Hand-over after the visit to a heritage-sites operator. They lend powered chairs to visitors who can't walk far, run the fleet themselves and keep it going with their own mechanics. They want a one-seat power chair that drives on wheels and climbs stairs on tracks. We'd build 200 a year.

**Rider and comfort**
- Riders weigh up to 136 kg.
- The seat must stay level on stairs, and the back must recline by 25 degrees.
- Riders transfer sideways from either side.

**Where it goes**
- Doorways are 760 mm clear and lift cars 1,400 mm deep.
- The van platform takes 300 kg with the rider aboard, so keep the chair under 140 kg with batteries.
- On paths: 10 km/h on the flat, 25 km a day, ramps of 10 degrees, and 150 mm clear under the body between the wheels.
- Stairs have 165 mm risers and 290 mm goings, about 30 degrees. A flight of 20 steps should take no more than a minute.

**Power and weather**
- Chairs work in rain and on gravel: IP45.
- The depots have 4 A chargers for 25.2 V packs, with a three-pole XLR plug. Rated power is 1,500 W.

**Safety and upkeep**
- It will be tested to EN 12184 and ISO 7176, including part 28 for stair climbers.
- If power fails, one attendant must be able to push the chair away on level ground.
- Site mechanics must be able to change batteries and tracks with hand tools.

We have the usual shop for this trade: machining, sheet and tube work, welding, plastics, printing, finishing, wiring and assembly. Outside suppliers cover castings, forgings, extrusions, rubber, springs, drives and electronics.

---

**Getting from wheels to tracks**

I size everything for 260 kg: the 136 kg rider and a chair that I hold to 124 kg. That is 2,550 N. On 30 degree stairs 1,275 N of it pulls downhill.

The first question is how the chair changes from wheels to tracks. I could fix the wheels and push a track frame down past them. For 150 mm of clearance on paths that frame needs at least 150 mm of travel, and on the stair the rider then sits that much higher. I do the opposite. The tracks belong to a low body that also holds the batteries, and four powered legs carry the wheels and fold up. On its tracks the body's rear leg axis is only 51 mm above the cleats.

One cross shaft for each pair of legs would save two drives, but it would need a 20 kN actuator and couldn't level the chair across a slope. So each leg gets its own.

**The tracks**

The chair climbs backwards. The footplates reach ahead of the tracks and would strike the stair first if it went up forwards. The belts therefore rise at the rear, at 31.5 degrees, to a driven sprocket.

Step nosings lie 334 mm apart along the slope. With 790 mm between the front idler and the bend roller, each belt always spans at least two of them. Acetal rails back the belt between the rollers; without them it would sag over each nosing.

Each track has to pull 1,275 / 2 = 638 N. The sprocket has 13 teeth at 24 mm pitch, a pitch radius of 49.7 mm, so it needs 32 N m, and up to 27 N m more if the belt's friction on the rails is as high as 0.5. The geared motor gives 75 N m at 33 rpm, which means one track could hold the whole chair (63 N m). 33 rpm is 0.17 m/s, and 20 steps (6.7 m) take 39 s.

**The legs**

From its shaft to its axle the rear leg measures 376 mm with its spring compressed, and it passes through horizontal as the body comes down. Its 10 kN actuator works on a 58 mm crank, with a lever that never drops below 42 mm: 420 N m. That holds 1,120 N at each rear wheel, so the rear pair alone could carry 88% of the weight. The front leg is 211 mm long and has far more in hand. A gearmotor on the shaft's own axis would have to share 228 mm between the inner plates with its twin, and would block the wheel's cable. The actuators have brakes, so the chair stands without current.

The shafts are 42CrMo4, hardened because the torque passes through 24 mm hexagons and past the hole where the cable comes out, and hard-chromed against wear and rust. They run in PTFE-lined bushes in two side plates 54 mm apart, with the belt between the plates. The arms are milled 7075. Each leg has a knee and a coil-over with 16 mm of stroke, which gives about 25 mm at the wheel.

**Turning without castors**

Castors need room to swing, which I don't have beside the tracks. Four plain driven tyres would have to scrub round: at a friction of 0.7 and a wheelbase of 516 mm that takes 0.7 × 2,550 × 0.258 = 460 N m. The four hub motors give about 270 N m at their rated 28 N m each, so every turn on the spot would need peak torque. So the front wheels are bought omni wheels, whose rollers let the nose move sideways, and the rear ones have ordinary treaded tyres.

A 10 degree ramp needs 443 N, or 14 N m a wheel. At 254 mm diameter and 250 rpm unloaded the top speed is 12 km/h.

**Keeping the rider level**

The seat pivots on two ears of the inner plates and pitches from 0 to 48 degrees against the body, so 30 degree stairs leave room to lean back. The rider sits about 185 mm ahead of the pivot: 1,335 N × 0.185 m = 247 N m, plus the seat and legrest. The 6 kN actuator has at least 105 mm of lever, so 630 N m. The backrest has a 10 kN actuator with a safety nut on at least 45 mm. Half the rider, 350 mm up and 31 degrees back, asks for 120 N m.

Each armrest lifts off together with its post when a grip is pulled. The joystick's lead parts at a docking plug as the right one comes away, which also opens the stop line, so the chair can't drive off during a transfer from that side. The left one has such a plug too, which only bridges the stop line: without it, a rider who gets off there could still set the chair moving.

**What 200 a year asks of the shapes**

The side plates are 12 mm 6061, laser-cut, with the seats for bushes, bearings and spacers milled afterwards. A cast frame would need patterns and still the same machining. The body's beams and the legs' arms and links are milled from block. The large covers are vacuum-formed ABS, 3 mm thick, so they are open shells with leaning walls. Mudguards, wheel discs and caps are injection-moulded, with draft. Housings full of bosses and openings, such as the joystick pod, are sintered in nylon, which needs no tool. Seat rails, posts and the legrest column are sawn from extrusions.

**Power and cables**

Two packs of 25.2 V and 25.6 Ah hold 1,290 Wh. The rated 1,500 W is 60 A, 30 A from each; they are protected at 80 A. Four hub motors at peak (172 A), the actuators and the logic make 202 A, within the packs' 250 A for 30 s. The 150 A breaker and the wheel drivers' 80 A fuses have to ride through such a peak, which is to be tested.

Wheel leads of 8 mm run through the 12 mm bores of the leg shafts and along the arms, so folding only twists them. One loom passes the seat's pivot with a loop. The two main boards lie in a sealed enclosure, and the floor drains.

**Building and servicing it**

Beams and electrical units go on the floor sheet first, then the legs' and the seat's actuators while their pins can be reached. Inner plates, shafts, rollers, belts and outer plates follow, then side covers and legs. The wheel leads are threaded and plugged in while the top is open. Top cover, seat and battery tray come last. With the chair raised, six screws let the tray down with both packs. Two screws at the nose draw each idler forward to tension its belt.

**Against the brief**

- Rider of 136 kg: the drives are strong enough on the leg, seat and track sums above. Fatigue of the leg shafts at their cable holes, and the strength of arms and keels, have to be worked out before release, then proved with ballast.
- Doorway of 760 mm: met, 681 mm over the front wheel caps, with the joystick pod straight ahead.
- Lift car of 1,400 mm: met, about 1,190 mm in the driving pose. A raised legrest or reclined back adds to that.
- Under 140 kg: met on the 124 kg that I hold it to, and 260 kg on the van platform. The changes below have 16 kg left; the first chair is to be weighed.
- 10 km/h and 10 degree ramps: met on the motor figures. At 10 km/h (209 rpm) each hub still has about 10 N m, 315 N in all, and the ramp takes 14 of its rated 28 N m.
- 25 km: allows 52 Wh/km; to be tested.
- 150 mm clear: met, about 190 mm at the nose and still about 165 mm with the front springs on their stops; to be checked again once the front idler has moved.
- Stairs in a minute: met at 39 s on drive speed. With a level seat: missed so far, though the seat's range covers the slope. Balance is to be tested: as a nosing leaves the front idler, the next one lies almost under the rider, so the seat may have to lean back instead of staying level. So the common centre of gravity has to be worked out first, and the front idler moved forward until a level seat keeps it uphill of that nosing, which costs clearance under the nose and behind the footplates. This and the legs' hand drive aren't in the model below yet; both hold up its release, and so does the margin on ramps. Getting onto the first step is to be tested: the sprocket's axis is 144 mm above the cleats, so the legs must help the tail over a 165 mm riser.
- Recline of 25 degrees: met, 31 with the seat level.
- Sideways transfer: met from either side: the armrests lift off, and the legs can lower the cushion from about 760 mm to 315 mm. They have to do so first, as lifting off either armrest opens the stop line.
- 25.2 V chargers and 1,500 W: met, with a three-pole XLR socket in the joystick pod, but 4 A takes about 13 hours to fill empty packs.
- IP45, EN 12184 and ISO 7176: to be tested. There are no anti-tip wheels on this short wheelbase, so the controller has to keep tilt and recline together within 31 degrees when the legs are down. A 10 degree ramp adds to that, so the controller also lets the chair drive on its wheels only with both seat and back upright, and holds them there on a slope. The margin left on pulling away still has to be worked out.
- Pushing a dead chair: on its wheels a quarter turn on each hub lifts its brake, but the force to push 260 kg against four geared hubs isn't shown, and has to be measured before release. Missed on its tracks, whose brakes have no hand release. Freeing them wouldn't do, as the belts may drag with 0.5 × 2,550 = 1,275 N: the leg actuators need a hand drive, reached through the covers, to wind the chair up onto its wheels. How it reaches all four, frees their brakes and stays light enough for one attendant with the rider aboard has to be worked out.
- Batteries by site mechanics: met with the chair raised, by six screws for the tray and eight for the packs. If the packs die while it's down on its tracks, the legs' hand drive is needed first. Tracks: possible with hand tools but slow, since the belts are endless and the seat, the top cover, both legs with their leads, the side cover and the outer plate on that side must come off. It buys a shaft held on both sides of the belt, but stays open until the operator's mechanics say whether they can work that way.

design.py (build123d, millimetres) builds the pieces and their assembly, and ends with product, the parts list, where each made piece names the folder of its shop programs. Its other words: bodies: what moves as one, the first standing still; rolls: how it runs on the floor; cables: drawn only; order: each copy with the way it comes from, and how far; show: about six seconds of the product at work; along: threaded on before the wire is fixed; seat: steadied by a rider; carries: the load of its use; yearly: how many are made in a year; spec: the ratings, loads, sizes and flows of such a product; tools: tool points with their payload. Part 1 of 5:

FILE: design.py
"""Wheel-and-track stair-climbing power chair, raised on its four sprung legs.

Pieces are drawn in side view: X runs to the rear, Y up, and Z outward to the rider's left."""

import math
from contextlib import contextmanager
from functools import cache

from build123d import *


PITCH = {3: 0.5, 4: 0.7, 5: 0.8, 6: 1, 8: 1.25, 10: 1.5, 12: 1.75, 16: 2}  # ISO 261
CLEAR = {3: 3.4, 4: 4.5, 5: 5.5, 6: 6.6, 8: 9}  # ISO 273 medium
PRESS, SEATED = 0.04, 0.02  # interference of pins and bushes, twice that in acetal; of a bearing against its shoulder (N7)
CUT, UP, DOWN = Mode.SUBTRACT, (0, 0, 1), (0, 0, -1)
LOW = (Align.CENTER, Align.CENTER, Align.MIN)

# Stance
WHEEL_R = 127
BODY_AT, BODY_SLOPE = (-10, 383), 23  # the rear legs' axis, from which the body's sizes start
SEAT_PIVOT, SEAT_LUG, SEAT_PITCH = (280, 134), (425, -70), 28  # one axis, on the body and on the seat
BACK_PIVOT, RECLINE = (455, 80), 5
REST_PIVOT, REST_ANGLE = (12, -34), 25
SEAT_RANGE, BACK_RANGE, REST_RANGE, FOOT_FOLD = (-20, 28), (-26, 5), (-55, 20), 90

# Covers
SEAM_X, SHOULDER_X, BAND_X, SIDE_X, WALL = 142, 158, 183, 195, 3
SEAM = [(-428, -40), (-428, 0), (-423, 30), (-408, 53), (-382, 64), (-345, 66), (-305, 68), (-250, 76), (-180, 90), (-100, 106), (0, 118), (100, 122), (200, 122), (300, 120), (380, 120),
        (440, 127), (490, 143), (530, 163), (558, 178), (584, 181), (604, 168), (612, 142), (614, 100), (616, 30), (618, -40)]  # where side and top covers meet
BAND = [(-423, -40), (-423, 0), (-418, 28), (-405, 49), (-381, 59), (-345, 61), (-305, 62), (-250, 63), (-180, 63), (-100, 63), (0, 63), (100, 63), (200, 63), (300, 64), (380, 74),
        (441, 103), (491, 133), (532, 158), (560, 173), (583, 176), (600, 165), (607, 141), (609, 100), (611, 30), (613, -40)]  # the side cover's upper crease
FLANK = [(-412, -40), (-412, 0), (-408, 24), (-397, 41), (-377, 48), (-345, 48), (-305, 48), (-250, 48), (-180, 48), (-100, 48), (0, 48), (100, 48), (200, 48), (300, 49), (382, 59),
         (446, 88), (497, 120), (538, 146), (563, 161), (581, 165), (594, 157), (600, 139), (602, 100), (604, 30), (606, -40)]  # the edge of its flat face
HEM = [(-440, 4), (-420, 4, 7), (-385, -28), (442, -28, 45), (603, 70), (603, 144, 7), (630, 144)]
HEM_LINES, HEM_GROOVE = [[(-374, -22), (-198, -22)], [(-146, -22), (428, -22), (452, -15), (560, 51)]], (2, 0.8)  # the fine groove over the hem; its width and depth
CROWN = [(-394, -40), (-392, 0), (-386, 18), (-374, 33), (-355, 43), (-328, 53), (-295, 64), (-245, 80), (-180, 97), (-100, 112), (0, 123), (100, 126), (200, 124), (300, 119), (380, 118),
         (440, 122), (490, 134), (530, 152), (558, 166), (584, 169), (603, 159), (612, 138), (614, 100), (616, 30), (618, -40)]  # the top cover's middle line
CROWN_X = (45, 125)  # the crown blends into the seam between these widths
TAIL_END, CHIN = 144, (128, 12)  # the top cover's edge at the tail; half width and height of its notch at the nose
WELL, WELL_Y, WELL_SLOPE = (-58, 462, 64, 45), 76, 38  # the well's floor: front, rear, half width, corner radius
WELL_HOLE, EAR_SLOT = (20, 205, -28, 28, 7), (246, 314, 98, 130, 7)
HATCH_AT, HATCH_SLOPE, HATCH = (-274, 68), 18, (104, 112, 2)  # middle of its seat; length, width, thickness
HATCH_SCREWS = [(x, y) for x in (-28, 28) for y in (-47, 47)]
ROCKER, BREAKER_SCREWS = (26, 14), [(0, -30), (0, 30)]  # the breaker's
COVER_SCREWS = [(-310, 2), (-140, -14), (-50, -14), (104, -14), (310, -14), (462, 4)]
BLOCK_U, BLOCK_X, BLOCK_DROP = (-133, 98, 318), 163, 16  # the screws on the side cover's shoulder
STRAP_AT, STRAP_X = (1.4, 4.8, 17.6), 9  # places along the seam; the screws' distance from it
POD = [(440, 149, 4), (465, 112, 25), (465, 30, 15), (483, 3, 14), (600, 76, 10), (597, 103, 8)]
POD_LENS = [(473, 42, 10), (488, 13, 10), (589, 77, 8), (587, 97, 8), (547, 97, 12)]
POD_DEPTH, POD_SCREWS, POD_LAMP = 55, [(500, 52), (548, 72)], (519, 55)
POD_DIMPLE, TAIL_VENT = (513, 92), (582, 118)
POD_CABLE = (476, 64)

PLATE, INNER_X, OUTER_X = 12, 114, 180
GAP = OUTER_X - INNER_X - PLATE
FLOOR_Y, FLOOR_T, FLOOR_NOSE, FLOOR_CHIN, FLOOR_BEND, FLOOR_RISE, FLOOR_TAIL = -36, 3, (-384, 40), -312, 444, 31.5, 615
FLOOR_JOINT, TAB, FLOOR_TABS, TRAY_TABS, TAIL_TAB = 290, 24, (-290, -40), (312, 420), 140
BEAM_H, FRONT_BEAM, REAR_BEAM, BEAM_W = 30, 92, 254, 40
BEAM_BOLTS, POST_X, FLOOR_BOLT_X = (10, 30), 48, 74
DOWEL_BUSH = (8.4, 12, 14)  # bore, diameter and length: half in the plate, half in the beam
DOWEL_SEAT, TIE_BOLT = 8, (-345, 24)
RAIL_SPACERS, RAMP_SPACERS = [(-275, -8), (-86, -8), (60, -8), (200, -8), (350, -8)], [(492, 24), (523, 43)]
SPACERS, SPACER_D, SPACER_SEAT = RAIL_SPACERS + RAMP_SPACERS, 26, 3
END_FLOAT = 0.3  # of all that turns between the side plates
NOSE_U = -402

# Tracks
BELT_X, BELT_W, BELT_T, CLEAT = 128, 50, 6, 7
BELT_PITCH, CORD = 24, 3  # the belt keeps its pitch at the cords, this far from its inner face
LUG_L, LUG_H, LUG_W = 12.4, 7.5, 20
IDLER, BEND, HOLD_DOWN, SPROCKET = (-355, -1), (435, -1), (378, 75), (570, 93)
ROLLER_R, HOLD_DOWN_R, TEETH, BOSS_R = 37, 26, 13, 36
SPROCKET_R = TEETH * BELT_PITCH / (2 * math.pi) - CORD
TAKE_UP, AXLE_D, RAIL_T, RAIL_ROOM = 8, 12, 15, 15.3  # the rails are cut from planed plate, and are free to swell
GEAR_D, GEAR_L, GEAR_PILOT, GEAR_PCD, GEAR_SHAFT = 80, 110, 44, 64, 20

# Legs: rear, front
PIVOT = {"rear": (0, 0), "front": (-172, 0)}
ARM_ANGLE = {"rear": -17, "front": 265}
KNEE = {"rear": (145, -8), "front": (150, 0)}
LINK = {"rear": 242, "front": 90}
ARM_X = {"rear": (227, 261), "front": (199, 228)}
LINK_X = {"rear": 217, "front": 230}
KNEE_PIN, KNEE_BUSH, KNEE_W = (25, 50), (25, 28, 10, 1.8), 29  # the rear knee's pin, each of its two ISO 3547 bushes, and the link's hub between their flanges
ARM_ROOT, ARM_CHEEK, ARM_PLATE_T, SHANK_X = 6, 12, 8, 229  # the rear arm's root and its knee's fork stand this far inboard of the hexagon
DAMPER_TOP = {"rear": (242, 17), "front": (14, -43)}
DAMPER_ARM = {"rear": 167, "front": 62}  # from the knee to the lower eye
DAMPER_X = {"rear": 240, "front": 222}
DAMPER_L, DAMPER_D, DAMPER_STROKE, DAMPER_SEAT = 112, 26, 16, 21
# Wire, active coils and free length. Rear 640 to 3220 N, front 260 to 1090 N. Raised and empty, the chair stands at the top of the stroke;
# a 136 kg rider takes 20% of it at the rear and 60% at the front, and 55% and 30% with the body level
SPRING_D, SPRINGS = 44, {"rear": (7.5, 4, 74), "front": (6, 4.5, 75)}
LEG_RANGE = {"rear": (-3, 82), "front": (-71, 14)}
CRANK_ANGLE = {"rear": 75, "front": -135}  # to the arm
CRANK_X, SHAFT_X = {"rear": 68, "front": 25.5}, {"rear": 68, "front": 35}  # their inner ends
HEX_ANGLE = {"rear": 15, "front": -15}
CRANK_R, CRANK_T, SHAFT_D, HEX, HEX_L, ANCHOR = 58, 33, 30, 24, 23, (238, -18)
DRIVE_X = {leg: x + CRANK_T / 2 for leg, x in CRANK_X.items()}  # each actuator lies in the middle of its crank's fork
UNDER_CHROME, HEX_PLAY = 0.05, 0.1  # shafts and pins are ground and milled this much under size before they are plated
MASTER_FLAT, MASTER_ANGLE = 11, 120  # one flat of the crank's hexagon lies nearer the axis, so that it goes on one way only
LEG_BUSH = (SHAFT_D, 34, 10, 2)  # ISO 3547: bore, diameter, length under the flange, flange
EYE, PIN_D = 16, 12  # the width that an actuator's or damper's eye takes on its pin, and that pin
GUARD = {"rear": (28, 148, 28, 76), "front": (42, 192, 112, 210)}  # band and web, from and to, about the axle
GUARD_EDGE = {"rear": 82, "front": 70}
GUARD_R = 66
HUB_LEVER = {"rear": -120, "front": 120}  # from the link

# Wheels, from the hub drives' mounting face
HUB_X, RING_T, RING_R, HUB_PILOT, HUB_PCD, WHEEL_PCD = 248, 14, 73, 84, 104, 64
WEB_Z, WEB_T, SPIGOT_R, TYRE_Z, TYRE_W, RIM_R = 62, 6, 22, 32, 56, 84
DISC_PCD, TREADS, OMNI_R, OMNI_ROLLERS, CAP_R = 96, 56, 97, 12, 72
OMNI_Z, OMNI_BORE, OMNI_BARREL, OMNI_END = 53, 57, 62, 80

# Linear actuators: shut length, stroke, base eye, motor's offset, diameter and end
ACTUATORS = {"Leg": (190, 92, EYE, (40, 0), 38, 105), "Seat": (196, 104, 39.6, (56, 0), 42, 135), "Legrest": (257, 98, EYE, (31, 16), 38, 115), "Back": (238.4, 35, EYE, (-8, 44), 54, 102)}

# Seat, from the top of its front edge
KEEL_X, KEEL_T, BAR_W, BAR_T, PAN_T = 102, 10, 50, 20, 3
KEEL_LOW, KEEL_RELIEF = -78, (12, 8)  # the keel's edge under the rear cross bar; width and depth of the two reliefs that lead the bending past that bar's screw
BARS, REAR_BAR, BACK_BAR = (95, 308), (462, 22), (436, 290)
SEAT_AXLE, HINGE_PIN = (20, 2 * (INNER_X + PLATE)), (18, 2 * (KEEL_X + KEEL_T))  # each runs through its two cheeks
HINGE_BUSH = (HINGE_PIN[0], 20)  # ISO 3547
HINGE_GAP = 1.3  # beside each cheek of legrest and backrest: its bush's flange, and float for the sawn lengths
CLEVIS_PIN, CLEVIS_BOLT, REST_DRIVE_X, BACK_DRIVE_X = 24, 14, -58, 60
RAIL_X, RAIL_W, RAIL_H, RAIL_S, SLOT_T = 185, 25, 50, (56, 420), -27
LEDGE_BOLT, LEDGE_T = (172, 13), 10
PAN_BOLT_X = 140
BUMPER_S, BUMPER_WALL, LENS_X = -6, 2.5, 178
SENSOR_X, SENSOR_S = 263, (48, 112)
POST_AT, POST_LEAN, POST, POST_LOCK, POST_FOOT = (188, SLOT_T), 20, (45, 25, 14, 212), 150, -46
ARM_T, ARM_S, ARM_W, ARM_H, ARM_BOLTS = 218, (-33, 275), 64, 28, (82, 116)
GUARD_X, GUARD_SCREWS = 202, [(162, 166), (192, 166), (213, 153), (218, 135), (190, 111)]
STICK_PIVOT, POD_BOLTS, STICK_S, POD_W = -8, (-90, -120), -100, 72

# Backrest, drawn upright in the seat's sizes
BACK_S, BACK_W, BACK_T, BACK_BOLTS = 436, 163, (182, 570), (225, 470)
HANDLE_X, HANDLE_D, HANDLE_T, HANDLE_BEND, HANDLE_REACH, HANDLE_R = 152, 22, (218, 586), 70, 126, 44
CASE_AT, CASE_TILT, CASE, CASE_WALL, CASE_S = (503, 378), 7, (164, 198, 58), 2.4, 466

# Legrest, from its pivot and along its column
COLUMN, COLUMN_WALL = (-18, 32, 53, -22, -385), 3  # front, rear, half width, top, foot
KNEE_BOLTS, FOOT_CLAMPS, FOOT_STEP = (-45, -69, -165, -189), (-293, -317, -365), 24  # the footplates go down by three such steps
CHEEK_T, REST_PIN = 10, (46, -62)
KNEE_CHEEK_T = 15
FOOT_PIVOT, FOOT_STOP, FOOT_Q, FOOT_T, FOOT_TIP = (-34, -420), (6, -405.5), -404, 12, -264
FOOT_BOLTS, HEEL_SCREWS = (-80, -120), [(-2, 100), (-70, 155)]
SLIDE, SLIDE_BOLTS, BUFFER_Q = (-93, -372, 46, 8), (-120, -290), -236  # top, foot, half width, thickness


# Sketches and features that many pieces use
def polar(r, angle, about=(0, 0)):
    return about[0] + r * math.cos(math.radians(angle)), about[1] + r * math.sin(math.radians(angle))


def heading(a, b):
    return math.degrees(math.atan2(b[1] - a[1], b[0] - a[0]))


def outline(*corners):
    """A closed outline; a third number rounds that corner."""
    with BuildSketch() as sketch:
        Polygon(*[c[:2] for c in corners], align=None)
        for c in corners:
            if c[2:] and c[2]:
                fillet(sketch.vertices().sort_by_distance((*c[:2], 0))[0], c[2])
    return sketch.sketch


def panel(x0, x1, y0, y1, r=0):
    return outline((x0, y0, r), (x1, y0, r), (x1, y1, r), (x0, y1, r))


def disc(d, at=(0, 0)):
    with BuildSketch() as sketch:
        with Locations(at):
            Circle(d / 2)
    return sketch.sketch


def oval(a, b, width):
    with BuildSketch() as sketch:
        with Locations(((a[0] + b[0]) / 2, (a[1] + b[1]) / 2)):
            SlotCenterToCenter(math.dist(a, b), width, rotation=heading(a, b))
    return sketch.sketch


def hexagon(flats, angle=0):
    """One flat faces that angle."""
    with BuildSketch() as sketch:
        RegularPolygon(flats / 2, 6, major_radius=False, rotation=angle + 30)
    return sketch.sketch


def pad(sketch, z0, z1, mode=Mode.ADD, on=Plane.XY):
    extrude(on.offset(z0) * sketch, z1 - z0, dir=on.z_dir, mode=mode)


def spin(profile, angle=360, start=0, mode=Mode.ADD):
    """Revolves a profile (r, z) about Z."""
    revolve(Rot(0, 0, start) * (Plane.XZ * outline(*profile)), Axis.Z, angle, mode=mode)


def ring(bore, d, z0, z1, edge=0.0):
    """The profile of a ring with chamfered edges."""
    a, b = bore / 2, d / 2
    if not edge:
        return [(a, z0), (b, z0), (b, z1), (a, z1)]
    inner = [(a + edge, z1), (a, z1 - edge), (a, z0 + edge), (a + edge, z0)] if bore else [(0, z1), (0, z0)]
    return [(b - edge, z0), (b, z0 + edge), (b, z1 - edge), (b - edge, z1), *inner]


def drill(spots, d, depth, along=DOWN, mode=CUT):
    with Locations(*[Plane(p, z_dir=along) for p in spots]):
        Cylinder(d / 2, depth, align=LOW, mode=mode)


def stud(spots, d, length, along=UP):
    drill(spots, d, length, along, Mode.ADD)


def tap(spots, d, depth, along=DOWN):
    """A blind thread, drilled three pitches deeper."""
    drill(spots, d, depth, along)
    drill(spots, round(d - PITCH[d] + 0.001, 1), depth + 3 * PITCH[d], along)


def sink(spots, d, depth, along=DOWN):
    """A hole for an ISO 10642 screw."""
    drill(spots, CLEAR[d], depth, along)
    with Locations(*[Plane(p, z_dir=along) for p in spots]):
        Cone(1.12 * d, 0, 1.12 * d, align=LOW, mode=CUT)


def lead_in(spots, d, along=DOWN):
    """Chamfers the mouth of a seat."""
    with Locations(*[Plane(p, z_dir=along) for p in spots]):
        Cone(d / 2 + 0.6, d / 2 - 0.6, 1.2, align=LOW, mode=CUT)


def level(points, z):
    return [(x, y, z) for x, y, *_ in points]


def handed(make):
    """Gives a piece's function a first argument: 1 for the left piece, -1 for its mirror image."""
    left = cache(make)

    @cache
    def either(side, *sizes):
        return left(*sizes) if side > 0 else mirror(left(*sizes), Plane.XZ)
    return either


def curve(points):
    return Edge.make_spline([Vector(*p) for p in points], parameters=list(range(len(points))))


def inset(points, by):
    """A cover's line, moved inward by one distance, or by one for each point."""
    line = curve(points)
    ways = [line.geom_adaptor().DN(k, 1) for k in range(len(points))]
    return [(x + d * w.Y() / w.Magnitude(), y - d * w.X() / w.Magnitude()) for (x, y), w, d in zip(points, ways, by if isinstance(by, list) else [by] * len(points))]


def arch(points, z, foot=-50):
    """The face under a cover's line."""
    a, b = points[0], points[-1]
    corners = [(*b, z), (b[0], foot, z), (a[0], foot, z), (*a, z)]
    return Face(Wire([curve(level(points, z)), *(Edge.make_line(p, q) for p, q in zip(corners, corners[1:]))]))


def hub_and_eye(r, at, r_eye):
    """A lever's outline, from a hub at the origin to an eye."""
    way, spread = heading((0, 0), at), math.degrees(math.acos((r - r_eye) / math.hypot(*at)))
    flanks = outline(polar(r, way - spread), polar(r_eye, way - spread, at), polar(r_eye, way + spread, at), polar(r, way + spread))
    return flanks + disc(2 * r) + disc(2 * r_eye, at)


def rounded_in(sketch, r):
    """Gives inside corners the radius that a cutter leaves."""
    return Face(sketch.face().outer_wire().offset_2d(r).offset_2d(-r))


def circle_of(pcd, count, start=0, about=(0, 0)):
    return [polar(pcd / 2, start + k * 360 / count, about) for k in range(count)]


def turned(point, angle, about=(0, 0)):
    return polar(math.hypot(*point), heading((0, 0), point) + angle, about)


def corner(a, b, opposite):
    """The angle between a triangle's sides a and b."""
    return math.degrees(math.acos((a * a + b * b - opposite * opposite) / (2 * a * b)))


def revolved(profile):
    with BuildPart() as p:
        spin(profile)
    return p.part


def drilled(d, depth):
    """What a twist drill takes out, along Z."""
    return Solid.revolve(Plane.XZ * outline((0, 0), (d / 2, 0), (d / 2, depth), (0, depth + 0.3 * d)).face(), 360, Axis.Z)


# The legs' geometry: each link hangs from its knee so that the wheel stands on the floor
def link_angle(leg):
    knee = turned(KNEE[leg], ARM_ANGLE[leg], turned(PIVOT[leg], BODY_SLOPE, BODY_AT))
    drop = math.degrees(math.asin((knee[1] - WHEEL_R) / LINK[leg]))
    return -drop if leg == "rear" else 180 + drop


def damper_spread(leg, length):
    """The angle at the knee between the damper's eyes, counted from the upper to the lower one."""
    return corner(math.dist(KNEE[leg], DAMPER_TOP[leg]), DAMPER_ARM[leg], length) * (-1 if leg == "rear" else 1)


def damper_foot(leg):
    return polar(DAMPER_ARM[leg], heading(KNEE[leg], DAMPER_TOP[leg]) + ARM_ANGLE[leg] + damper_spread(leg, DAMPER_L) - link_angle(leg))


def guard_screws(leg):
    """About the axle, as the chair stands."""
    return [polar(GUARD_R, a) for a in (GUARD[leg][2] + 16, GUARD[leg][3] - 16)]


# Standard parts
SCREW_HEADS = {"ISO4762": {3: (5.5, 3), 4: (7, 4), 5: (8.5, 5), 6: (10, 6), 8: (13, 8)}, "ISO7380": {3: (5.7, 1.65), 4: (7.6, 2.2), 5: (9.5, 2.75), 6: (10.5, 3.3), 8: (14, 4.4)},
               "TAPPING": {2.9: (5.5, 2.4), 3.5: (6.6, 2.9), 4.2: (8, 3.4)}}
SHOULDER_SCREWS = {12: (10, 16, 18, 9), 20: (16, 22, 30, 14)}  # ISO 7379: thread, its length, head, its height
LOCK_NUTS = {4: (7, 3.2, 6.6, 5), 10: (16, 8.4, 15, 11.4)}  # ISO 10511: flats, their height, collar, whole height
LARGE_WASHERS = {6: (6.4, 18, 1.6), 8: (8.4, 24, 2)}  # ISO 7093
WASHER = (8.4, 16, 1.6)  # ISO 7089 M8
GROMMETS = {"Lamp": (6, 10, PLATE), "Keel": (16, 20, KEEL_T)}  # bore, hole, length
BEARINGS = {"6001": (12, 17.1, 17.7, 28, 8), "6003": (17, 22.8, 23.3, 35, 10)}
PLUNGER = (8, 4.6, 4, 5)  # GN 822: thread, its length, pin, stroke
CLEVIS_PIN_HEAD, ANCHOR_PIN_L = (20, 4), 45  # ISO 2341 A 12 x 45
O_RING, O_RING_SEAT = (SHAFT_D, 2), 33.2  # ISO 3601 30 x 2, squeezed by a fifth


@cache
def make_screw(standard, d, length):
    r, tip = d / 2, [(0, -length), (d * 0.4, -length), (d / 2, d * 0.1 - length)]
    head, high = SCREW_HEADS.get(standard, {}).get(d, (0, 0))
    with BuildPart() as p:
        if standard == "ISO10642":
            spin([*tip, (r, -0.62 * d), (1.12 * d, 0), (0, 0)])
        elif standard == "ISO4026":
            spin([*tip, (r, 0), (0, 0)])
        elif standard == "ISO4762":
            spin([*tip, (r, 0), (head / 2, 0), (head / 2, 0.9 * high), (head * 0.45, high), (0, high)])
        else:
            tip = [(0, -length), (d * 0.1, -length), (r, d * 0.8 - length)] if standard == "TAPPING" else tip
            spin([*tip, (r, 0), (head / 2, 0), (head / 2, 0.2 * high), (head * 0.42, 0.65 * high), (head * 0.27, high), (0, high)])
        pad(hexagon(d * (0.8 if standard == "ISO4762" else 0.5)), high - 0.4 * d, high, CUT)
    return p.part


@cache
def make_shoulder_screw(d, length):
    thread, tail, head, high = SHOULDER_SCREWS[d]
    with BuildPart() as p:
        spin([(0, -length - tail), (thread / 2, -length - tail), (thread / 2, -length), (d / 2 - 0.02, -length), (d / 2 - 0.02, 0), (head / 2, 0), (head / 2, high - 0.6), (head / 2 - 0.6, high), (0, high)])
        pad(hexagon(d / 2), high / 2, high, CUT)
    return p.part


@cache
def make_lock_nut(d):
    flats, high, collar, top = LOCK_NUTS[d]
    with BuildPart() as p:
        pad(hexagon(flats, 30), 0, high)
        pad(disc(collar), high, top)
        drill([(0, 0, top)], d, top)
    return p.part


@cache
def make_anchor_pin():
    r, (head, high) = PIN_D / 2 - 0.02, CLEVIS_PIN_HEAD
    return revolved([(0, -ANCHOR_PIN_L), (r - 1, -ANCHOR_PIN_L), (r, 2 - ANCHOR_PIN_L), (r, 0), (head / 2, 0), (head / 2, high - 1), (head / 2 - 1, high), (0, high)])


@cache
def make_o_ring():
    bore, cord = O_RING
    with BuildPart() as p:
        Torus((bore + O_RING_SEAT) / 4, cord / 2)
    return p.part


@cache
def make_bearing(size, outer):
    bore, inner_d, outer_bore, d, width = BEARINGS[size]
    return revolved(ring(outer_bore, d, 0, width, 0.3) if outer else ring(bore, inner_d, 0, width))


@cache
def make_bush(bore, d, length, flange):
    """A flanged plain bush; the flange stands on z = 0."""
    r, fit = bore / 2 + 0.03, (d + PRESS) / 2
    return revolved([(r, -length), (fit, -length), (fit, 0), (d / 2 + 3, 0), (d / 2 + 3, flange), (r, flange)])


def make_grommet(place):
    bore, hole, length = GROMMETS[place]
    return make_bush(bore, hole + 0.4, length, 1.5)


@cache
def make_ring(bore, d, length, edge=0.0):
    return revolved(ring(bore, d, 0, length, edge))


@cache
def make_plunger(pin):
    """A sprung index plunger for a thin wall, whose outer face is z = 0."""
    thread, length, d, stroke = PLUNGER
    if pin:
        return revolved([(0, -length - stroke), (d / 2 - 0.5, -length - stroke), (d / 2, 0.5 - length - stroke), (d / 2, 4.1), (5, 4.1), (5, 12, 1), (0, 12)])
    return revolved([(d / 2 + 0.03, -length), (thread / 2, -length), (thread / 2, 0), (5, 0), (5, 4), (d / 2 + 0.03, 4)])


# Frame
def beam_bolts():
    return [(u + k, FLOOR_Y + FLOOR_T + BEAM_H / 2) for u in (FRONT_BEAM, REAR_BEAM) for k in BEAM_BOLTS]


def encoder_screws(leg):
    return circle_of(72, 2, 0, PIVOT[leg])


def idler_slot():
    return oval((IDLER[0] - TAKE_UP, IDLER[1]), (IDLER[0] + TAKE_UP, IDLER[1]), AXLE_D + 0.3)


def plate_features(seat_face):
    """What both side plates have: seats for the leg bushes and the spacers, axle holes and the idler's take-up."""
    way = UP if seat_face == 0 else DOWN
    for spots, d, depth in ((PIVOT.values(), LEG_BUSH[1], LEG_BUSH[2]), (SPACERS, SPACER_D, SPACER_SEAT)):
        drill(level(spots, seat_face), d, depth, way)
        lead_in(level(spots, seat_face), d, way)
    drill(level(PIVOT.values(), PLATE), O_RING_SEAT, PLATE)
    sink(level(SPACERS, PLATE - seat_face), 8, PLATE, DOWN if seat_face == 0 else UP)
    drill(level([BEND, HOLD_DOWN], PLATE), AXLE_D, PLATE)
    lead_in(level([BEND, HOLD_DOWN], seat_face), AXLE_D, way)
    pad(idler_slot(), 0, PLATE, CUT)
    drill([(NOSE_U, IDLER[1], PLATE / 2)], CLEAR[6], IDLER[0] - NOSE_U, (1, 0, 0))


@handed
def make_inner_plate():
    u, w = SEAT_PIVOT
    with BuildPart() as p:
        pad(outline((NOSE_U, -12, 5), (-378, FLOOR_Y, 10), (FLOOR_BEND, FLOOR_Y, 30), (606, 63, 15), (606, 140, 25), (560, 148, 30), (440, 112, 30), (u + 24, 112, 6), (u + 18, w + 18, 17), (u - 18, w + 18, 17),
                    (u - 24, 112, 6), (60, 112, 90), (-100, 96, 90), (-300, 56, 30), (NOSE_U, 46, 25)), 0, PLATE)
        for (s, up), slope in floor_tabs(False) + floor_tabs(True):
            pad(Pos(s, FLOOR_Y + up) * Rot(0, 0, slope) * panel(-TAB / 2 - 2.5, TAB / 2 + 2.5, -1, FLOOR_T), 0, PLATE, CUT)
            tap([(*polar(FLOOR_T, slope + 90, (s, FLOOR_Y + up)), PLATE / 2)], 5, 11, (*polar(1, slope + 90), 0))
        drill([(*POD_CABLE, PLATE)], GROMMETS["Lamp"][1], PLATE)
        plate_features(PLATE)
        drill([(*SPROCKET, PLATE)], GEAR_PILOT + 0.2, PLATE)
        sink(level(circle_of(GEAR_PCD, 4, 45, SPROCKET), PLATE), 6, PLATE)
        sink(level([*beam_bolts(), TIE_BOLT], PLATE), 8, PLATE)
        drill(level(beam_bolts(), PLATE), DOWEL_BUSH[1], PLATE)
        drill(level(encoder_screws("rear") + encoder_screws("front"), PLATE), 4, PLATE)
        drill([(*SEAT_PIVOT, PLATE)], SEAT_AXLE[0], PLATE)
        lead_in([(*SEAT_PIVOT, PLATE)], SEAT_AXLE[0])
        drill([(*block_place(k)[0], PLATE) for k in range(len(BLOCK_U))], CLEAR[4], PLATE)
    return p.part


@handed
def make_outer_plate():
    u, w = HOLD_DOWN
    with BuildPart() as p:
        pad(outline((NOSE_U, -12, 5), (-378, FLOOR_Y, 10), (BEND[0] - 3, FLOOR_Y, 40), (598, 68, 12), (598, 122, 22), (555, 122, 22), (425, 44, 15), (u + 24, 44, 8), (u + 16, w + 16, 15), (u - 16, w + 16, 15),
                    (u - 16, 44, 8), (NOSE_U, 44, 28)), 0, PLATE)
        for window in (panel(-255, -215, -14, 24, 10), panel(-128, -104, -2, 26, 10), panel(120, 182, -14, 24, 10), panel(220, 294, -14, 24, 10)):
            pad(window, 0, PLATE, CUT)
        plate_features(0)
        drill([(*SPROCKET, 0)], BEARINGS["6003"][3] - SEATED, BEARINGS["6003"][4] + END_FLOAT, UP)
        lead_in([(*SPROCKET, 0)], BEARINGS["6003"][3] - SEATED, UP)
        drill([(*SPROCKET, PLATE)], 29, PLATE)
        drill(level(COVER_SCREWS, PLATE), 5, PLATE)
        drill(level(POD_SCREWS, PLATE), 10, PLATE)  # room for their heads
        drill([(*POD_CABLE, PLATE)], GROMMETS["Lamp"][1], PLATE)
    return p.part


def beam_features(u):
    """Beams are drawn in plan: X to the rear, Y across, Z up from the floor."""
    for side in (1, -1):
        tap([(u + k, side * INNER_X, BEAM_H / 2) for k in BEAM_BOLTS], 8, 26, (0, -side, 0))
        with Locations([Plane((u + k, side * INNER_X, BEAM_H / 2), z_dir=(0, -side, 0)) for k in BEAM_BOLTS]):
            add(drilled(DOWEL_BUSH[1], DOWEL_SEAT), mode=CUT)
        tap([(u + BEAM_W / 2, side * POST_X, BEAM_H)], 5, 13)
        tap([(u + BEAM_W / 2, side * FLOOR_BOLT_X, 0)], 6, 11, UP)


def beam_outline(u, *ears):
    """ears: the front edge's corners, from the middle outward."""
    half = [*ears, (u + BEAM_W, INNER_X)]
    return outline(*half, *[(x, -y, *r) for x, y, *r in half[::-1]])


@cache
def make_front_beam():
    u, ear = PIVOT["front"][0] + ANCHOR[0], DRIVE_X["front"] - EYE / 2
    with BuildPart() as p:
        pad(beam_outline(FRONT_BEAM, (FRONT_BEAM + 10, 20, 7), (u - ANCHOR_EAR, 20, 3), (u - ANCHOR_EAR, ear, 3), (FRONT_BEAM, ear, 7), (FRONT_BEAM, INNER_X)), 0, BEAM_H)
        drill([(u, 40, BEAM_H / 2)], PIN_D, 80, (0, -1, 0))
        for side in (1, -1):  # under the rear legs' actuators
            pad(panel(FRONT_BEAM, FRONT_BEAM + BEAM_W, side * (CRANK_X["rear"] - 2), side * INNER_X), BEAM_H - 5, BEAM_H, CUT)
        beam_features(FRONT_BEAM)
    return p.part


ANCHOR_EAR, ANCHOR_FORK = 14, (62, INNER_X - CLEVIS_PIN_HEAD[1] - 0.5)  # ahead of the pin; the fork's outer faces


@cache
def make_rear_beam():
    """A fork on each side holds the actuator's pin in double shear; the pin is a slip fit, and the inner plate shuts its head in."""
    tip, (inner, outer), a, b = ANCHOR[0] - ANCHOR_EAR, ANCHOR_FORK, DRIVE_X["rear"] - EYE / 2, DRIVE_X["rear"] + EYE / 2
    fork = [(REAR_BEAM, inner, 6.5), (tip, inner, 3), (tip, a, 1), (REAR_BEAM + 1, a, 6.5), (REAR_BEAM + 1, b, 6.5), (tip, b, 1), (tip, outer, 3), (REAR_BEAM - 3, outer, 7), (REAR_BEAM + 2, INNER_X)]
    with BuildPart() as p:
        pad(beam_outline(REAR_BEAM, *fork), 0, BEAM_H)
        drill([(ANCHOR[0], outer, BEAM_H / 2)], PIN_D, 2 * outer, (0, -1, 0))
        beam_features(REAR_BEAM)
    return p.part


@cache
def make_cross_pin(d, length, under=UNDER_CHROME):
    """A round bar, tapped at each end."""
    thread, depth = (8, 18) if d > PIN_D else (6, 11)
    with BuildPart() as p:
        spin(ring(0, d - under, 0, length, 0.5))
        tap([(0, 0, length)], thread, depth)
        tap([(0, 0, 0)], thread, depth, UP)
    return p.part


FLOOR_W, FLOOR_R = 2 * INNER_X - 1, 4
DRIVERS, DRIVER = [(-256, -72), (-256, 72)], (104, 68, 32)
FUSES, CONTACTOR, CHOPPER = (-276, 0), (-218, 0), (-76, 0)
CHOPPER_SIZE, CHOPPER_EAR = (110, 44, 28), 61  # the floor is its heat sink
FUSES_SIZE, CONTACTOR_SIZE, BREAKER_SIZE, UNIT_EAR = (54, 48, 30), (56, 46, 50), (48, 44, 34), 30
BOX_AT, BOX_W, BOX_H, BOX_LID, BOX_WALL, BOX_SCREW = (192, 0), 112, 76, 14, 3, 48
BOARD_SIZE, BOARD_LIFT, PILLAR = (80, 102), 8, 15  # the power board stands on pillars over the controller
ENTRY, ENTRY_Z = (78, 24), 60  # the box's two openings
ENTRIES = {"front": {"supply": (17, 4, 8), "coil": (-17, 5, 5), "seat": (-15, -5, 5), "bus": (26, 6, 4), "front leg": (24, -5, 5), "rear leg": (32, -1, 5)},
           "rear": {"loom": (0, 2, 8), "lidar": (12, -4, 4), "lamp": (32, 0, 3), "track": (24, 0, 4)}}  # across, up, diameter; those beyond 20 on both sides
BATTERY = [(297, 0), (FLOOR_BEND - 2, 0), (501, 36), (501, 101), (297, 101)]  # its side, from the tray: 2.0 litres for 7 x 5 cells of size 21700
BATTERY_X, BATTERY_W, BATTERY_SOCKET = 54, 104, 66
BATTERY_SCREWS = [(u, x) for u in (315, 420) for x in (-36, 36)]
LIDAR_U, CHIN_LIDAR = 108, 28  # up the tray's slope, and up the floor's


def board_holes(size, at=(0, 0)):
    return [(at[0] + i * (size[0] / 2 - 5), at[1] + k * (size[1] / 2 - 5)) for i in (-1, 1) for k in (-1, 1)]


def box_screws(at=(0, 0)):
    return [(at[0] + i * BOX_SCREW, at[1] + k * BOX_SCREW) for i in (-1, 1) for k in (-1, 1)]


def unit_screws():
    """For drivers, brake chopper, fuse block and contactor."""
    along = [(at, DRIVER[0] / 2 - 5) for at in DRIVERS] + [(CHOPPER, CHOPPER_EAR)]
    return [(u + k * ear, x) for (u, x), ear in along for k in (-1, 1)] + [(u, k * UNIT_EAR) for u, x in (FUSES, CONTACTOR) for k in (-1, 1)]


def battery_screws():
    return [(u, k * BATTERY_X + x) for u, x in BATTERY_SCREWS for k in (-1, 1)]


def floor_bolts():
    return [(u + BEAM_W / 2, k * FLOOR_BOLT_X) for u in (FRONT_BEAM, REAR_BEAM) for k in (-1, 1)]


def floor_line(tray):
    """The corners of the underside: of the floor, or of the battery tray behind it."""
    rise = (FLOOR_TAIL - FLOOR_BEND) * math.tan(math.radians(FLOOR_RISE))
    return [(FLOOR_JOINT + 1, 0), (FLOOR_BEND, 0), (FLOOR_TAIL, rise), (FLOOR_TAIL, 172)] if tray else [FLOOR_NOSE, (FLOOR_CHIN, 0), (FLOOR_JOINT, 0)]


def up_the_tail(s):
    return polar(s, FLOOR_RISE, (FLOOR_BEND, 0)), FLOOR_RISE


def up_the_chin(s):
    way = heading((FLOOR_CHIN, 0), FLOOR_NOSE)
    return polar(s, way, (FLOOR_CHIN, 0)), way - 180


def floor_tabs(tray):
    """Where tabs are screwed under the inner plates: a point of the underside, and its slope."""
    return [((u, 0), 0) for u in (TRAY_TABS if tray else FLOOR_TABS)] + [up_the_tail(TAIL_TAB)] * tray


TAB_SCREWS, LIDAR_SCREWS = [(0, k * (INNER_X + PLATE / 2)) for k in (-1, 1)], [(0, -26), (0, 26)]


def bent(line, t, r):
    """The section of a sheet that lies to the left of a line, with its bend radii."""
    inner, outer = [], []
    for k, point in enumerate(line):
        before, after = heading(*line[max(k - 1, 0):][:2]), heading(*line[min(k, len(line) - 2):][:2])
        turn = (after - before + 180) % 360 - 180
        outer.append((*point, (r + t if turn > 0 else r) * bool(turn)))
        inner.append((*polar(t / math.cos(math.radians(turn / 2)), before + turn / 2 + 90, point), (r if turn > 0 else r + t) * bool(turn)))
    return outline(*outer, *inner[::-1])


def underside(at, slope):
    return Plane(Pos(at[0], 0, at[1]) * Rot(0, -slope, 0))


def lidar_place(tray):
    return underside(*(up_the_tail(LIDAR_U) if tray else up_the_chin(CHIN_LIDAR)))


def floor_sheet(tray):
    pad(bent(floor_line(tray), FLOOR_T, FLOOR_R), -FLOOR_W / 2, FLOOR_W / 2, on=Plane.XZ)
    for tab in floor_tabs(tray):
        pad(panel(-TAB / 2, TAB / 2, -INNER_X - PLATE, INNER_X + PLATE) - [disc(CLEAR[5], at) for at in TAB_SCREWS], 0, FLOOR_T, on=underside(*tab))
    pad(disc(25) + [disc(CLEAR[4], at) for at in LIDAR_SCREWS], 0, FLOOR_T, CUT, lidar_place(tray))


@cache
def make_floor():
    """Carries the drivers and the electronics box."""
    with BuildPart() as p:
        floor_sheet(False)
        drill(level(floor_bolts(), FLOOR_T), CLEAR[6], FLOOR_T)
        drill(level(unit_screws() + box_screws(BOX_AT), FLOOR_T), CLEAR[4], FLOOR_T)
        drill([(FLOOR_CHIN + 15, k * 30, FLOOR_T) for k in (-1, 1)], 6, FLOOR_T)  # drains
    return p.part


@cache
def make_battery_tray():
    """With the chair raised, six screws let it down with both packs."""
    with BuildPart() as p:
        floor_sheet(True)
        drill(level(battery_screws(), FLOOR_T), CLEAR[4], FLOOR_T)
    return p.part


@cache
def make_battery():
    with BuildPart() as p:
        pad(outline(*[(*c, 4) for c in BATTERY]), -BATTERY_W / 2, BATTERY_W / 2, on=Plane.XZ)
        pad(panel(-14, 14, BATTERY_SOCKET - 7, BATTERY_SOCKET + 7, 3), BATTERY[0][0], BATTERY[0][0] + 26, CUT, Plane.YZ)  # takes the QS8 plug flush
        drill(level(BATTERY_SCREWS, 0), 4, 11, UP)
    return p.part


@cache
def make_box(lid):
    """A stock enclosure; the gasket lies in its lid."""
    half, high = BOX_W / 2, BOX_LID if lid else BOX_H
    room = panel(BOX_WALL - half, half - BOX_WALL, BOX_WALL - half, half - BOX_WALL) - [panel(x - 7, x + 7, y - 7, y + 7, 4) for x, y in box_screws()]
    with BuildPart() as p:
        pad(panel(-half, half, -half, half, 8), 0, high)
        if lid:
            pad(room, 0, high - BOX_WALL, CUT)
            drill(level(box_screws(), high), CLEAR[4], high)
            drill(level(box_screws(), high), 8, 5)
        else:
            pad(room, BOX_WALL, high, CUT)
            stud(level(board_holes(BOARD_SIZE), BOX_WALL), 7, BOARD_LIFT - BOX_WALL)
            drill(level(board_holes(BOARD_SIZE), BOARD_LIFT), 3, 6.5)
            drill(level(box_screws(), high), 4, 13)
            drill(level(box_screws(), 0), 4, 11, UP)
            pad(Pos(0, ENTRY_Z) * entry_outline(0), -half, half, CUT, Plane.YZ)
    return p.part


def entry_outline(more):
    return panel(-ENTRY[0] / 2 - more, ENTRY[0] / 2 + more, -ENTRY[1] / 2 - more, ENTRY[1] / 2 + more, 8 + more)


@cache
def make_cable_entry(end):
    """Split, so that it closes round leads that have their plugs on; z = 0 is the box's outer face."""
    with BuildPart() as p:
        pad(entry_outline(0.2), -BOX_WALL, 0)
        pad(entry_outline(3), 0, 2)
        for x, y, d in ENTRIES[end].values():
            drill([(k * x, y, 2) for k in ((1, -1) if x > 20 else (1,))], d, BOX_WALL + 2)
    return p.part


@cache
def make_pillar():
    with BuildPart() as p:
        pad(hexagon(5.5), 0, PILLAR)
        stud([(0, 0, 0)], 3, 6, DOWN)
        drill([(0, 0, PILLAR)], 3, 7)
    return p.part


@cache
def make_breaker():
    """Hangs under the hatch, in which its booted rocker lies flush."""
    with BuildPart() as p:
        add(make_unit(*BREAKER_SIZE, UNIT_EAR, False))
        pad(panel(-ROCKER[0] / 2, ROCKER[0] / 2, -ROCKER[1] / 2, ROCKER[1] / 2, 3), -HATCH[2], 0)
    return p.part


@cache
def make_unit(length, width, high, ear, along):
    """A boxed electrical unit with two screw ears, along X or across it."""
    spots = [(k * ear, 0) if along else (0, k * ear) for k in (-1, 1)]
    with BuildPart() as p:
        pad(panel(-length / 2, length / 2, -width / 2, width / 2, 3), 0, high)
        pad(oval(*spots, 11), 0, 3)
        drill(level(spots, 3), CLEAR[4], 3)
        pad(panel(-length / 4, length / 4, -6, 6, 2), high, high + 6)  # keyed plug
    return p.part


@cache
def make_lidar():
    """One looks down and back through the tray's slope, one down and ahead through the floor's."""
    with BuildPart() as p:
        pad(panel(-18, 18, -20, 20, 4), 0, 26)
        pad(oval(*LIDAR_SCREWS, 11), 0, 3)
        pad(disc(24), -FLOOR_T, 0)
        drill(level(LIDAR_SCREWS, 3), CLEAR[4], 3)
    return p.part


# Tracks
SPACER_L = GAP + 2 * SPACER_SEAT


def spacer_profile():
    """Each end is a spigot in its plate, and carries a rail without clamping it."""
    r, step = SPACER_D / 2 - 0.02, SPACER_SEAT + RAIL_ROOM
    half = [(0, 0), (r - 0.5, 0), (r, 0.5), (r, step), (15, step)]
    return half + [(x, SPACER_L - z) for x, z in half[::-1]]


@cache
def make_plate_spacer():
    with BuildPart() as p:
        spin(spacer_profile())
        tap([(0, 0, SPACER_L)], 8, 18)
        tap([(0, 0, 0)], 8, 18, UP)
    return p.part


def rail_outline(length, r0, r1, high, float0=0):
    """Along X from where the belt leaves one wheel to where it meets the next; it reaches in under both."""
    tip0, tip1 = (math.sqrt((r + 2) ** 2 - (r - 7) ** 2) for r in (r0, r1))
    blank = outline((float0 + tip0, 2, 1), (float0 + tip0 + 12, 0, 30), (length - tip1 - 12, 0, 30), (length - tip1, 2, 1), (length - tip1, high), (float0 + tip0, high))
    return (blank - disc(2 * r0 + 4, (float0, r0)) - disc(2 * r1 + 4, (length, r1))).faces().sort_by(SortBy.AREA)[-1]


@cache
def make_slide_rail():
    with BuildPart() as p:
        pad(Pos(IDLER[0], IDLER[1] - ROLLER_R) * rail_outline(BEND[0] - IDLER[0], ROLLER_R, ROLLER_R, 54, TAKE_UP), 0, RAIL_T)
        drill(level(PIVOT.values(), RAIL_T), 57, RAIL_T)
        drill(level(RAIL_SPACERS, RAIL_T), SPACER_D + 0.3, RAIL_T)
        for pair in (beam_bolts()[:2], beam_bolts()[2:]):
            pad(oval(*pair, 19), 0, RAIL_T, CUT)  # the beams' screws go in through these
    return p.part


@cache
def make_ramp_rail():
    """Backs the belt where it rises from the bend roller to the sprocket, and meets the first step."""
    slope = belt_path()[0][2]
    length = math.sqrt(math.dist(BEND, SPROCKET) ** 2 - (SPROCKET_R - ROLLER_R) ** 2)
    with BuildPart() as p:
        pad(Pos(polar(ROLLER_R, slope - 90, BEND)) * Rot(0, 0, slope) * rail_outline(length, ROLLER_R, SPROCKET_R, 48), 0, RAIL_T)
        drill(level(RAMP_SPACERS, RAIL_T), SPACER_D + 0.3, RAIL_T)
    return p.part


def roller_profile(r):
    seat, deep = (BEARINGS["6001"][3] - 2 * PRESS) / 2, BEARINGS["6001"][4]
    return [(seat + 0.5, 0), (r - 1, 0), (r, 1), (r, BELT_W - 1), (r - 1, BELT_W), (seat + 0.5, BELT_W), (seat, BELT_W - 0.5), (seat, BELT_W - deep), (11, BELT_W - deep), (11, deep), (seat, deep), (seat, 0.5)]


LUG_GROOVE = (ROLLER_R - LUG_H - 1, (BELT_W - LUG_W) / 2 - 1, (BELT_W + LUG_W) / 2 + 1)


@cache
def make_track_roller():
    with BuildPart() as p:
        spin(roller_profile(ROLLER_R))
        spin(ring(2 * LUG_GROOVE[0], 3 * ROLLER_R, *LUG_GROOVE[1:]), mode=CUT)
    return p.part


@cache
def make_hold_down_roller():
    return revolved(roller_profile(HOLD_DOWN_R))


AXLE_L = GAP + 2 * PLATE - 2
ROLLER_RING, SPROCKET_RING = (AXLE_D + 0.1, 16, 2 - END_FLOAT), (17.1, 22, 2)


def axle_profile():
    r = AXLE_D / 2 - 0.01
    return [(0, 0), (r - 0.5, 0), (r, 0.5), (r, PLATE - 1), (8, PLATE - 1), (8, PLATE + 1), (r, PLATE + 1), (r, AXLE_L - 0.5), (r - 0.5, AXLE_L), (0, AXLE_L)]


@cache
def make_roller_axle():
    return revolved(axle_profile())


@cache
def make_idler_axle():
    """Two screws draw it forward in its slots."""
    with BuildPart() as p:
        spin(axle_profile())
        drill([(-AXLE_D / 2, 0, z) for z in (PLATE / 2 - 1, AXLE_L - PLATE / 2 + 1)], 6, AXLE_D, (1, 0, 0))
    return p.part

def belt_path():
    """The belt's inner face, anticlockwise from the sprocket: for each wheel its centre, radius (less than 0 where the belt bends back), and the headings on and off."""
    wheels = [(SPROCKET, SPROCKET_R), (HOLD_DOWN, -HOLD_DOWN_R - CLEAT - BELT_T), (IDLER, ROLLER_R), (BEND, ROLLER_R)]
    runs = [heading(a, b) + math.degrees(math.asin((r - s) / math.dist(a, b))) for (a, r), (b, s) in zip(wheels, wheels[1:] + wheels[:1])]
    return [(c, r, runs[k - 1], runs[k - 1] + (runs[k] - runs[k - 1]) % math.copysign(360, r)) for k, (c, r) in enumerate(wheels)]


def belt_line(out):
    arcs = [[Vector(*polar(r + out, a - 90, c)) for a in (on, (on + off) / 2, off)] for c, r, on, off in belt_path()]
    return Wire([e for k, arc in enumerate(arcs) for e in (Edge.make_three_point_arc(*arc), Edge.make_line(arc[2], arcs[(k + 1) % len(arcs)][0]))])


@cache
def make_track_belt():
    cords = belt_line(CORD)
    count = round(cords.length / BELT_PITCH)
    spans = [k / count for k in range(count)]
    places = [Pos(cords.position_at(s)) * Rot(0, 0, heading((0, 0), tuple(cords.tangent_at(s)))) * Pos(0, CORD) for s in spans]
    cleat = outline((-8, 3 - BELT_T), (-2.5, -BELT_T - CLEAT + 0.2), (2.5, -BELT_T - CLEAT + 0.2), (8, 3 - BELT_T))
    lug = outline((-LUG_L / 2, -2), (LUG_L / 2, -2), (5, LUG_H, 4), (-5, LUG_H, 4))
    with BuildPart() as p:
        pad(Face(belt_line(BELT_T), [belt_line(0)]) + [at * cleat for at in places], 0, BELT_W)
        pad(Sketch() + [at * lug for at in places], (BELT_W - LUG_W) / 2, (BELT_W + LUG_W) / 2)
    return p.part


KEY = (6, 40)  # DIN 6885 A 6 x 6 x 40


@cache
def sprocket_blank():
    """Before the keyway is broached."""
    with BuildPart() as p:
        with BuildSketch() as teeth:
            Circle(SPROCKET_R)
            with PolarLocations(SPROCKET_R - 1.5, TEETH):
                Circle(LUG_L / 2 + 0.6, mode=CUT)
            fillet([v for v in teeth.vertices() if math.hypot(v.X, v.Y) > SPROCKET_R - 0.1], 2)
        pad(teeth.sketch, 0, BELT_W)
        drill([(0, 0, BELT_W)], GEAR_SHAFT, BELT_W)
    return p.part


@cache
def make_sprocket():
    with BuildPart() as p:
        add(sprocket_blank())
        pad(panel(0, GEAR_SHAFT / 2 + 2.8, -KEY[0] / 2, KEY[0] / 2), 0, BELT_W, CUT)
    return p.part


@cache
def make_key():
    with BuildPart() as p:
        pad(oval((0, KEY[0] / 2), (0, KEY[1] - KEY[0] / 2), KEY[0]), GEAR_SHAFT / 2 - 3.5, GEAR_SHAFT / 2 + 2.5, on=Plane.YZ)
    return p.part


@cache
def make_track_motor():
    with BuildPart() as p:
        spin([(0, -GEAR_L), (35, -GEAR_L), (37, 2 - GEAR_L), (37, -50), (GEAR_D / 2, -48), (GEAR_D / 2, 0), (GEAR_PILOT / 2, 0), (GEAR_PILOT / 2, 8), (14.05, 8), (14.05, -20), (0, -20)])
        drill(level(circle_of(GEAR_PCD, 4, 45), 0), 6, 12)
        pad(panel(-45, -34, -9, 9, 2), -100, -68)  # keyed plugs for supply and CAN
    return p.part


@cache
def make_track_motor_shaft():
    z = BELT_X - INNER_X
    with BuildPart() as p:
        spin([(0, -19.9), (14, -19.9), (14, z), (GEAR_SHAFT / 2 - 0.01, z), (GEAR_SHAFT / 2 - 0.01, z + BELT_W), (8.505, z + BELT_W), (8.505, z + BELT_W + 11.5), (8, z + BELT_W + 12), (0, z + BELT_W + 12)])
        with Locations((0, 0, z + 5)):
            add(make_key(), mode=CUT)
    return p.part


@cache
def make_gauge_plate():
    """Frames the window through which the idler's take-up is read."""
    with BuildPart() as p:
        pad(panel(-28, 28, -15, 15, 11), 0, 3)
        pad(oval((-14, 0), (14, 0), 8), 0, 3, CUT)
    return p.part


# Legs
JOURNAL, CABLE_BORE, CABLE_MOUTH, CABLE_HOLE, CABLE_SLANT = SHAFT_D - UNDER_CHROME, 12, 17, 9.5, 55
BORE_PAST = 10.5  # the bore runs on past the slanted hole
COLLAR_X = (INNER_X + PLATE + LEG_BUSH[3], OUTER_X - LEG_BUSH[3] - END_FLOAT)  # between the bushes' flanges


def cable_fork(leg):
    """Where the slanted hole leaves the bore. It comes out beyond the outer plate and its O-ring, and on the harder worked rear shaft short of the shoulder too."""
    return ARM_X[leg][0] - (21 if leg == "rear" else 8)


def keyed_hexagon(flats, angle):
    """The master flat faces that angle."""
    return hexagon(flats) - Rot(0, 0, angle) * panel(MASTER_FLAT - (HEX - flats) / 2, HEX, -HEX, HEX)


def shaft_hexagon(leg):
    return keyed_hexagon(HEX - HEX_PLAY, CRANK_ANGLE[leg] + MASTER_ANGLE - HEX_ANGLE[leg])


def shaft_end(leg):
    return ARM_X[leg][0] + HEX_L - 0.2


def shaft_profile(leg, stock=0.0):
    """Before the hexagons are milled. stock: what is left on the journals for grinding."""
    start, seat, end, r, (a, b) = SHAFT_X[leg], CRANK_X[leg] + CRANK_T, shaft_end(leg), JOURNAL / 2 + stock, COLLAR_X
    return [(0, start), (12.5, start), (13.5, start + 1), (13.5, seat), (r - stock - 0.8, seat), (r, seat + stock + 0.8), (r, a), (18, a), (18, b), (r, b),
            (r, ARM_X[leg][0] - stock - 0.5), (r - stock - 0.5, ARM_X[leg][0]), (13.5, ARM_X[leg][0]), (13.5, end - 1), (12.5, end), (0, end)]


@cache
def make_leg_shaft(leg):
    """Hollow for the wheel's lead, which is fed in through the slanted hole before its contacts go into their housing."""
    start, end, fork = SHAFT_X[leg], shaft_end(leg), cable_fork(leg)
    with BuildPart() as p:
        spin(shaft_profile(leg))
        pad(disc(40) - shaft_hexagon(leg), start, CRANK_X[leg] + CRANK_T, CUT)
        pad(disc(40) - hexagon(HEX - HEX_PLAY), ARM_X[leg][0], end, CUT)
        add(Pos(0, 0, start) * drilled(CABLE_BORE, fork + BORE_PAST - start), mode=CUT)
        spin([(0, start), (CABLE_MOUTH / 2, start), (0, start + CABLE_MOUTH / 2)], mode=CUT)
        drill([(0, 0, fork)], CABLE_HOLE, SHAFT_D, (math.sin(math.radians(CABLE_SLANT)), 0, math.cos(math.radians(CABLE_SLANT))))
        tap([(0, 0, end)], 8, 12)
    return p.part


CRANK_SHAPE, CRANK_LEAD, CRANK_SLOT = (25, (CRANK_R, 0), 13), 26, 20  # the slot ends this far from the shaft's axis
SET_SCREW = 60  # on the flat next to the crank's own


def crank_slot():
    """Seen across the crank: X along it, Y along the shaft."""
    return panel(CRANK_SLOT, 2 * CRANK_R, (CRANK_T - EYE) / 2, (CRANK_T + EYE) / 2, 6.5)


@cache
def crank_blank(bore):
    """Before it is slotted and broached."""
    with BuildPart() as p:
        pad(hub_and_eye(*CRANK_SHAPE), 0, CRANK_T)
        drill([(CRANK_R, 0, CRANK_T)], bore, CRANK_T)
    return p.part


@cache
def make_crank():
    """A hardened fork: the actuator pulls in the middle of the hub, on a pin in double shear."""
    with BuildPart() as p:
        add(crank_blank(PIN_D))
        pad(crank_slot(), -CRANK_R, CRANK_R, CUT, Plane.XZ)
        pad(keyed_hexagon(HEX, MASTER_ANGLE), 0, CRANK_T, CUT)
        for z, way in ((0, UP), (CRANK_T, DOWN)):
            with Locations(Plane((0, 0, z), z_dir=way)):
                Cone(CRANK_LEAD / 2, CRANK_LEAD / 2 - 3, 3, align=LOW, mode=CUT)
        drill([(*polar(29, SET_SCREW), CRANK_T / 2)], 6, 18, (*polar(-1, SET_SCREW), 0))
    return p.part


BOOT = (38, 48, GAP + 1)  # stretched over both bushes' flanges, and squeezed between the plates: it shuts the shaft off from the track


@cache
def make_encoder(rotor):
    """Hollow-shaft absolute encoder; z = 0 lies on the side plate."""
    if rotor:
        return revolved(ring(SHAFT_D, 40, 0.5, 12))
    with BuildPart() as p:
        spin(ring(40.2, 56, 0, 11))
        pad(oval((-36, 0), (36, 0), 11) - disc(50), 0, 3)
        drill(level(circle_of(72, 2), 3), CLEAR[4], 3)
    return p.part


SLEEVE_X = OUTER_X + PLATE + END_FLOAT


def sleeve_profile():
    """Covers the rear shaft from the outer plate to the arm, and keeps the O-ring in; its end is recessed for the wheel's lead."""
    end, r = ARM_X["rear"][0] - ARM_ROOT - SLEEVE_X, SHAFT_D / 2 + 0.05
    return [(r + 0.5, 0), (18, 0), (18.5, 0.5), (18.5, 13.2), (27, 13.2), (28, 14.2), (28, end - 0.5), (27.5, end), (25.5, end), (25.5, end - 11), (r, end - 11), (r, 0.5)]


@cache
def make_sleeve():
    return revolved(sleeve_profile())


@cache
def make_front_sleeve():
    """Turns with the front arm. It keeps the O-ring in, and its notch leads the wheel's lead past the outer plate"""
    length = ARM_X["front"][0] - SLEEVE_X
    with BuildPart() as p:
        spin(ring(SHAFT_D + 0.4, 41, 0, length, 0.5))
        pad(oval((0, 0), (30, 0), 13), 1.5, length, CUT)
    return p.part


COLLAR = [(19.5, 0), (38, 0), (38, 2), (34, 8), (31, 10), (19.5, 10)]
KNEE_SLIP = KNEE_PIN[0] + 0.05  # the arm plate slips over the pin
ARM_PLATE_SCREWS, POCKET, CAP_D = [(60, 27), (125, 27), (175, 27), (70, -16)], 21, 40
CHEEK_S, KNEE_SEAT = (31, 192), 9  # the fork runs between these; the pin's depth in the arm
REAR_ARM = [(-33, -33, 32), (34, -33, 8), (42, -23, 8), (103, -21, 8), (116, -33, 8), (176, -33, 22), (184, 15, 10), (204, 20, 10), (232, 5, 8), (254, 5, 11), (254, 24, 8), (234, 33, 8), (-33, 33, 32)]


@cache
def make_collar():
    return revolved(COLLAR)


def cable_slot(leg, reach):
    return oval((0, 0), polar(reach, HEX_ANGLE[leg]), 13)


@cache
def rear_arm_blank():
    """Before the hexagon is broached."""
    t = ARM_X["rear"][1] - ARM_X["rear"][0]
    with BuildPart() as p:
        pad(outline(*REAR_ARM), -ARM_CHEEK, t)
        pad(panel(-40, CHEEK_S[0], -45, 45), -ARM_CHEEK, -ARM_ROOT, CUT)
        pad(panel(CHEEK_S[1], 270, -45, 45), -ARM_CHEEK, 0, CUT)
        pad(outline((30, 21, 7), (30, -10, 7), (106, -10, 7), (120, -45), (270, -45), (270, 45), (222, 45), (222, 21, 7)), -ARM_CHEEK, POCKET, CUT)
        pad(cable_slot("rear", 40), -ARM_CHEEK, 12, CUT)
        drill([(0, 0, 0)], SHAFT_D + 0.4, ARM_CHEEK)
        drill([(0, 0, t)], HEX - 0.4, t)
        drill([(0, 0, t)], CAP_D, t - HEX_L)
        drill([(*KNEE["rear"], POCKET)], KNEE_PIN[0] - PRESS, KNEE_SEAT, UP)
        lead_in([(*KNEE["rear"], POCKET)], KNEE_PIN[0] - PRESS, UP)
        drill([(*DAMPER_TOP["rear"], t)], 8, t - POCKET)
        tap(level(ARM_PLATE_SCREWS, -ARM_CHEEK), 5, 15, UP)
    return p.part


@cache
def front_arm_blank():
    t, (a, b), knee = ARM_X["front"][1] - ARM_X["front"][0], DAMPER_TOP["front"], KNEE["front"]
    bar = [(knee[0] + 20, -20, 19), (knee[0] + 20, 20, 19), (-24, 20, 19), (-24, -20, 19)]
    lug = [(a - 11, -20, 7), (a - 11, b - 11, 10.5), (a + 11, b - 11, 10.5), (a + 11, -20, 7)]
    with BuildPart() as p:
        pad(outline(*bar), 0, t)
        pad(outline(*bar, *lug), 0, DAMPER_X["front"] - EYE / 2 - ARM_X["front"][0])
        pad(panel(28, knee[0] - 22, -13, 13, 7), 0, t - 8, CUT)
        pad(cable_slot("front", 24) + oval(polar(24, HEX_ANGLE["front"]), (40, 0), 13) + oval((knee[0] - 38, 0), (knee[0] - 20, -28), 13), 0, 12, CUT)
        drill([(0, 0, t)], HEX - 0.4, t)
        drill([(0, 0, t)], 34.4, t - HEX_L)
        drill([(*knee, t)], 16, t)
        drill([(a, b, t)], 8, t)
    return p.part


@handed
def arm_blank(leg):
    return rear_arm_blank() if leg == "rear" else front_arm_blank()


@handed
def make_arm(leg):
    with BuildPart() as p:
        add(arm_blank(1, leg))
        pad(hexagon(HEX, HEX_ANGLE[leg]), 0, HEX_L, CUT)
    return p.part


@cache
def make_arm_plate():
    """The inner cheek of the knee's fork; it also covers the wheel's lead."""
    with BuildPart() as p:
        pad(outline((CHEEK_S[0], -23, 4), *REAR_ARM[3:6], (CHEEK_S[1] - 2, 33, 6), (CHEEK_S[0], 33, 4)), 0, ARM_PLATE_T)
        drill([(*KNEE["rear"], ARM_PLATE_T)], KNEE_SLIP, ARM_PLATE_T)
        drill(level(ARM_PLATE_SCREWS, ARM_PLATE_T), CLEAR[5], ARM_PLATE_T)
    return p.part


@cache
def make_dowel():
    r, length = KNEE_PIN[0] / 2, KNEE_PIN[1]
    return revolved([(0, 0), (r - 0.8, 0), (r, 1.5), (r, length - 1.5), (r - 0.8, length), (0, length)])
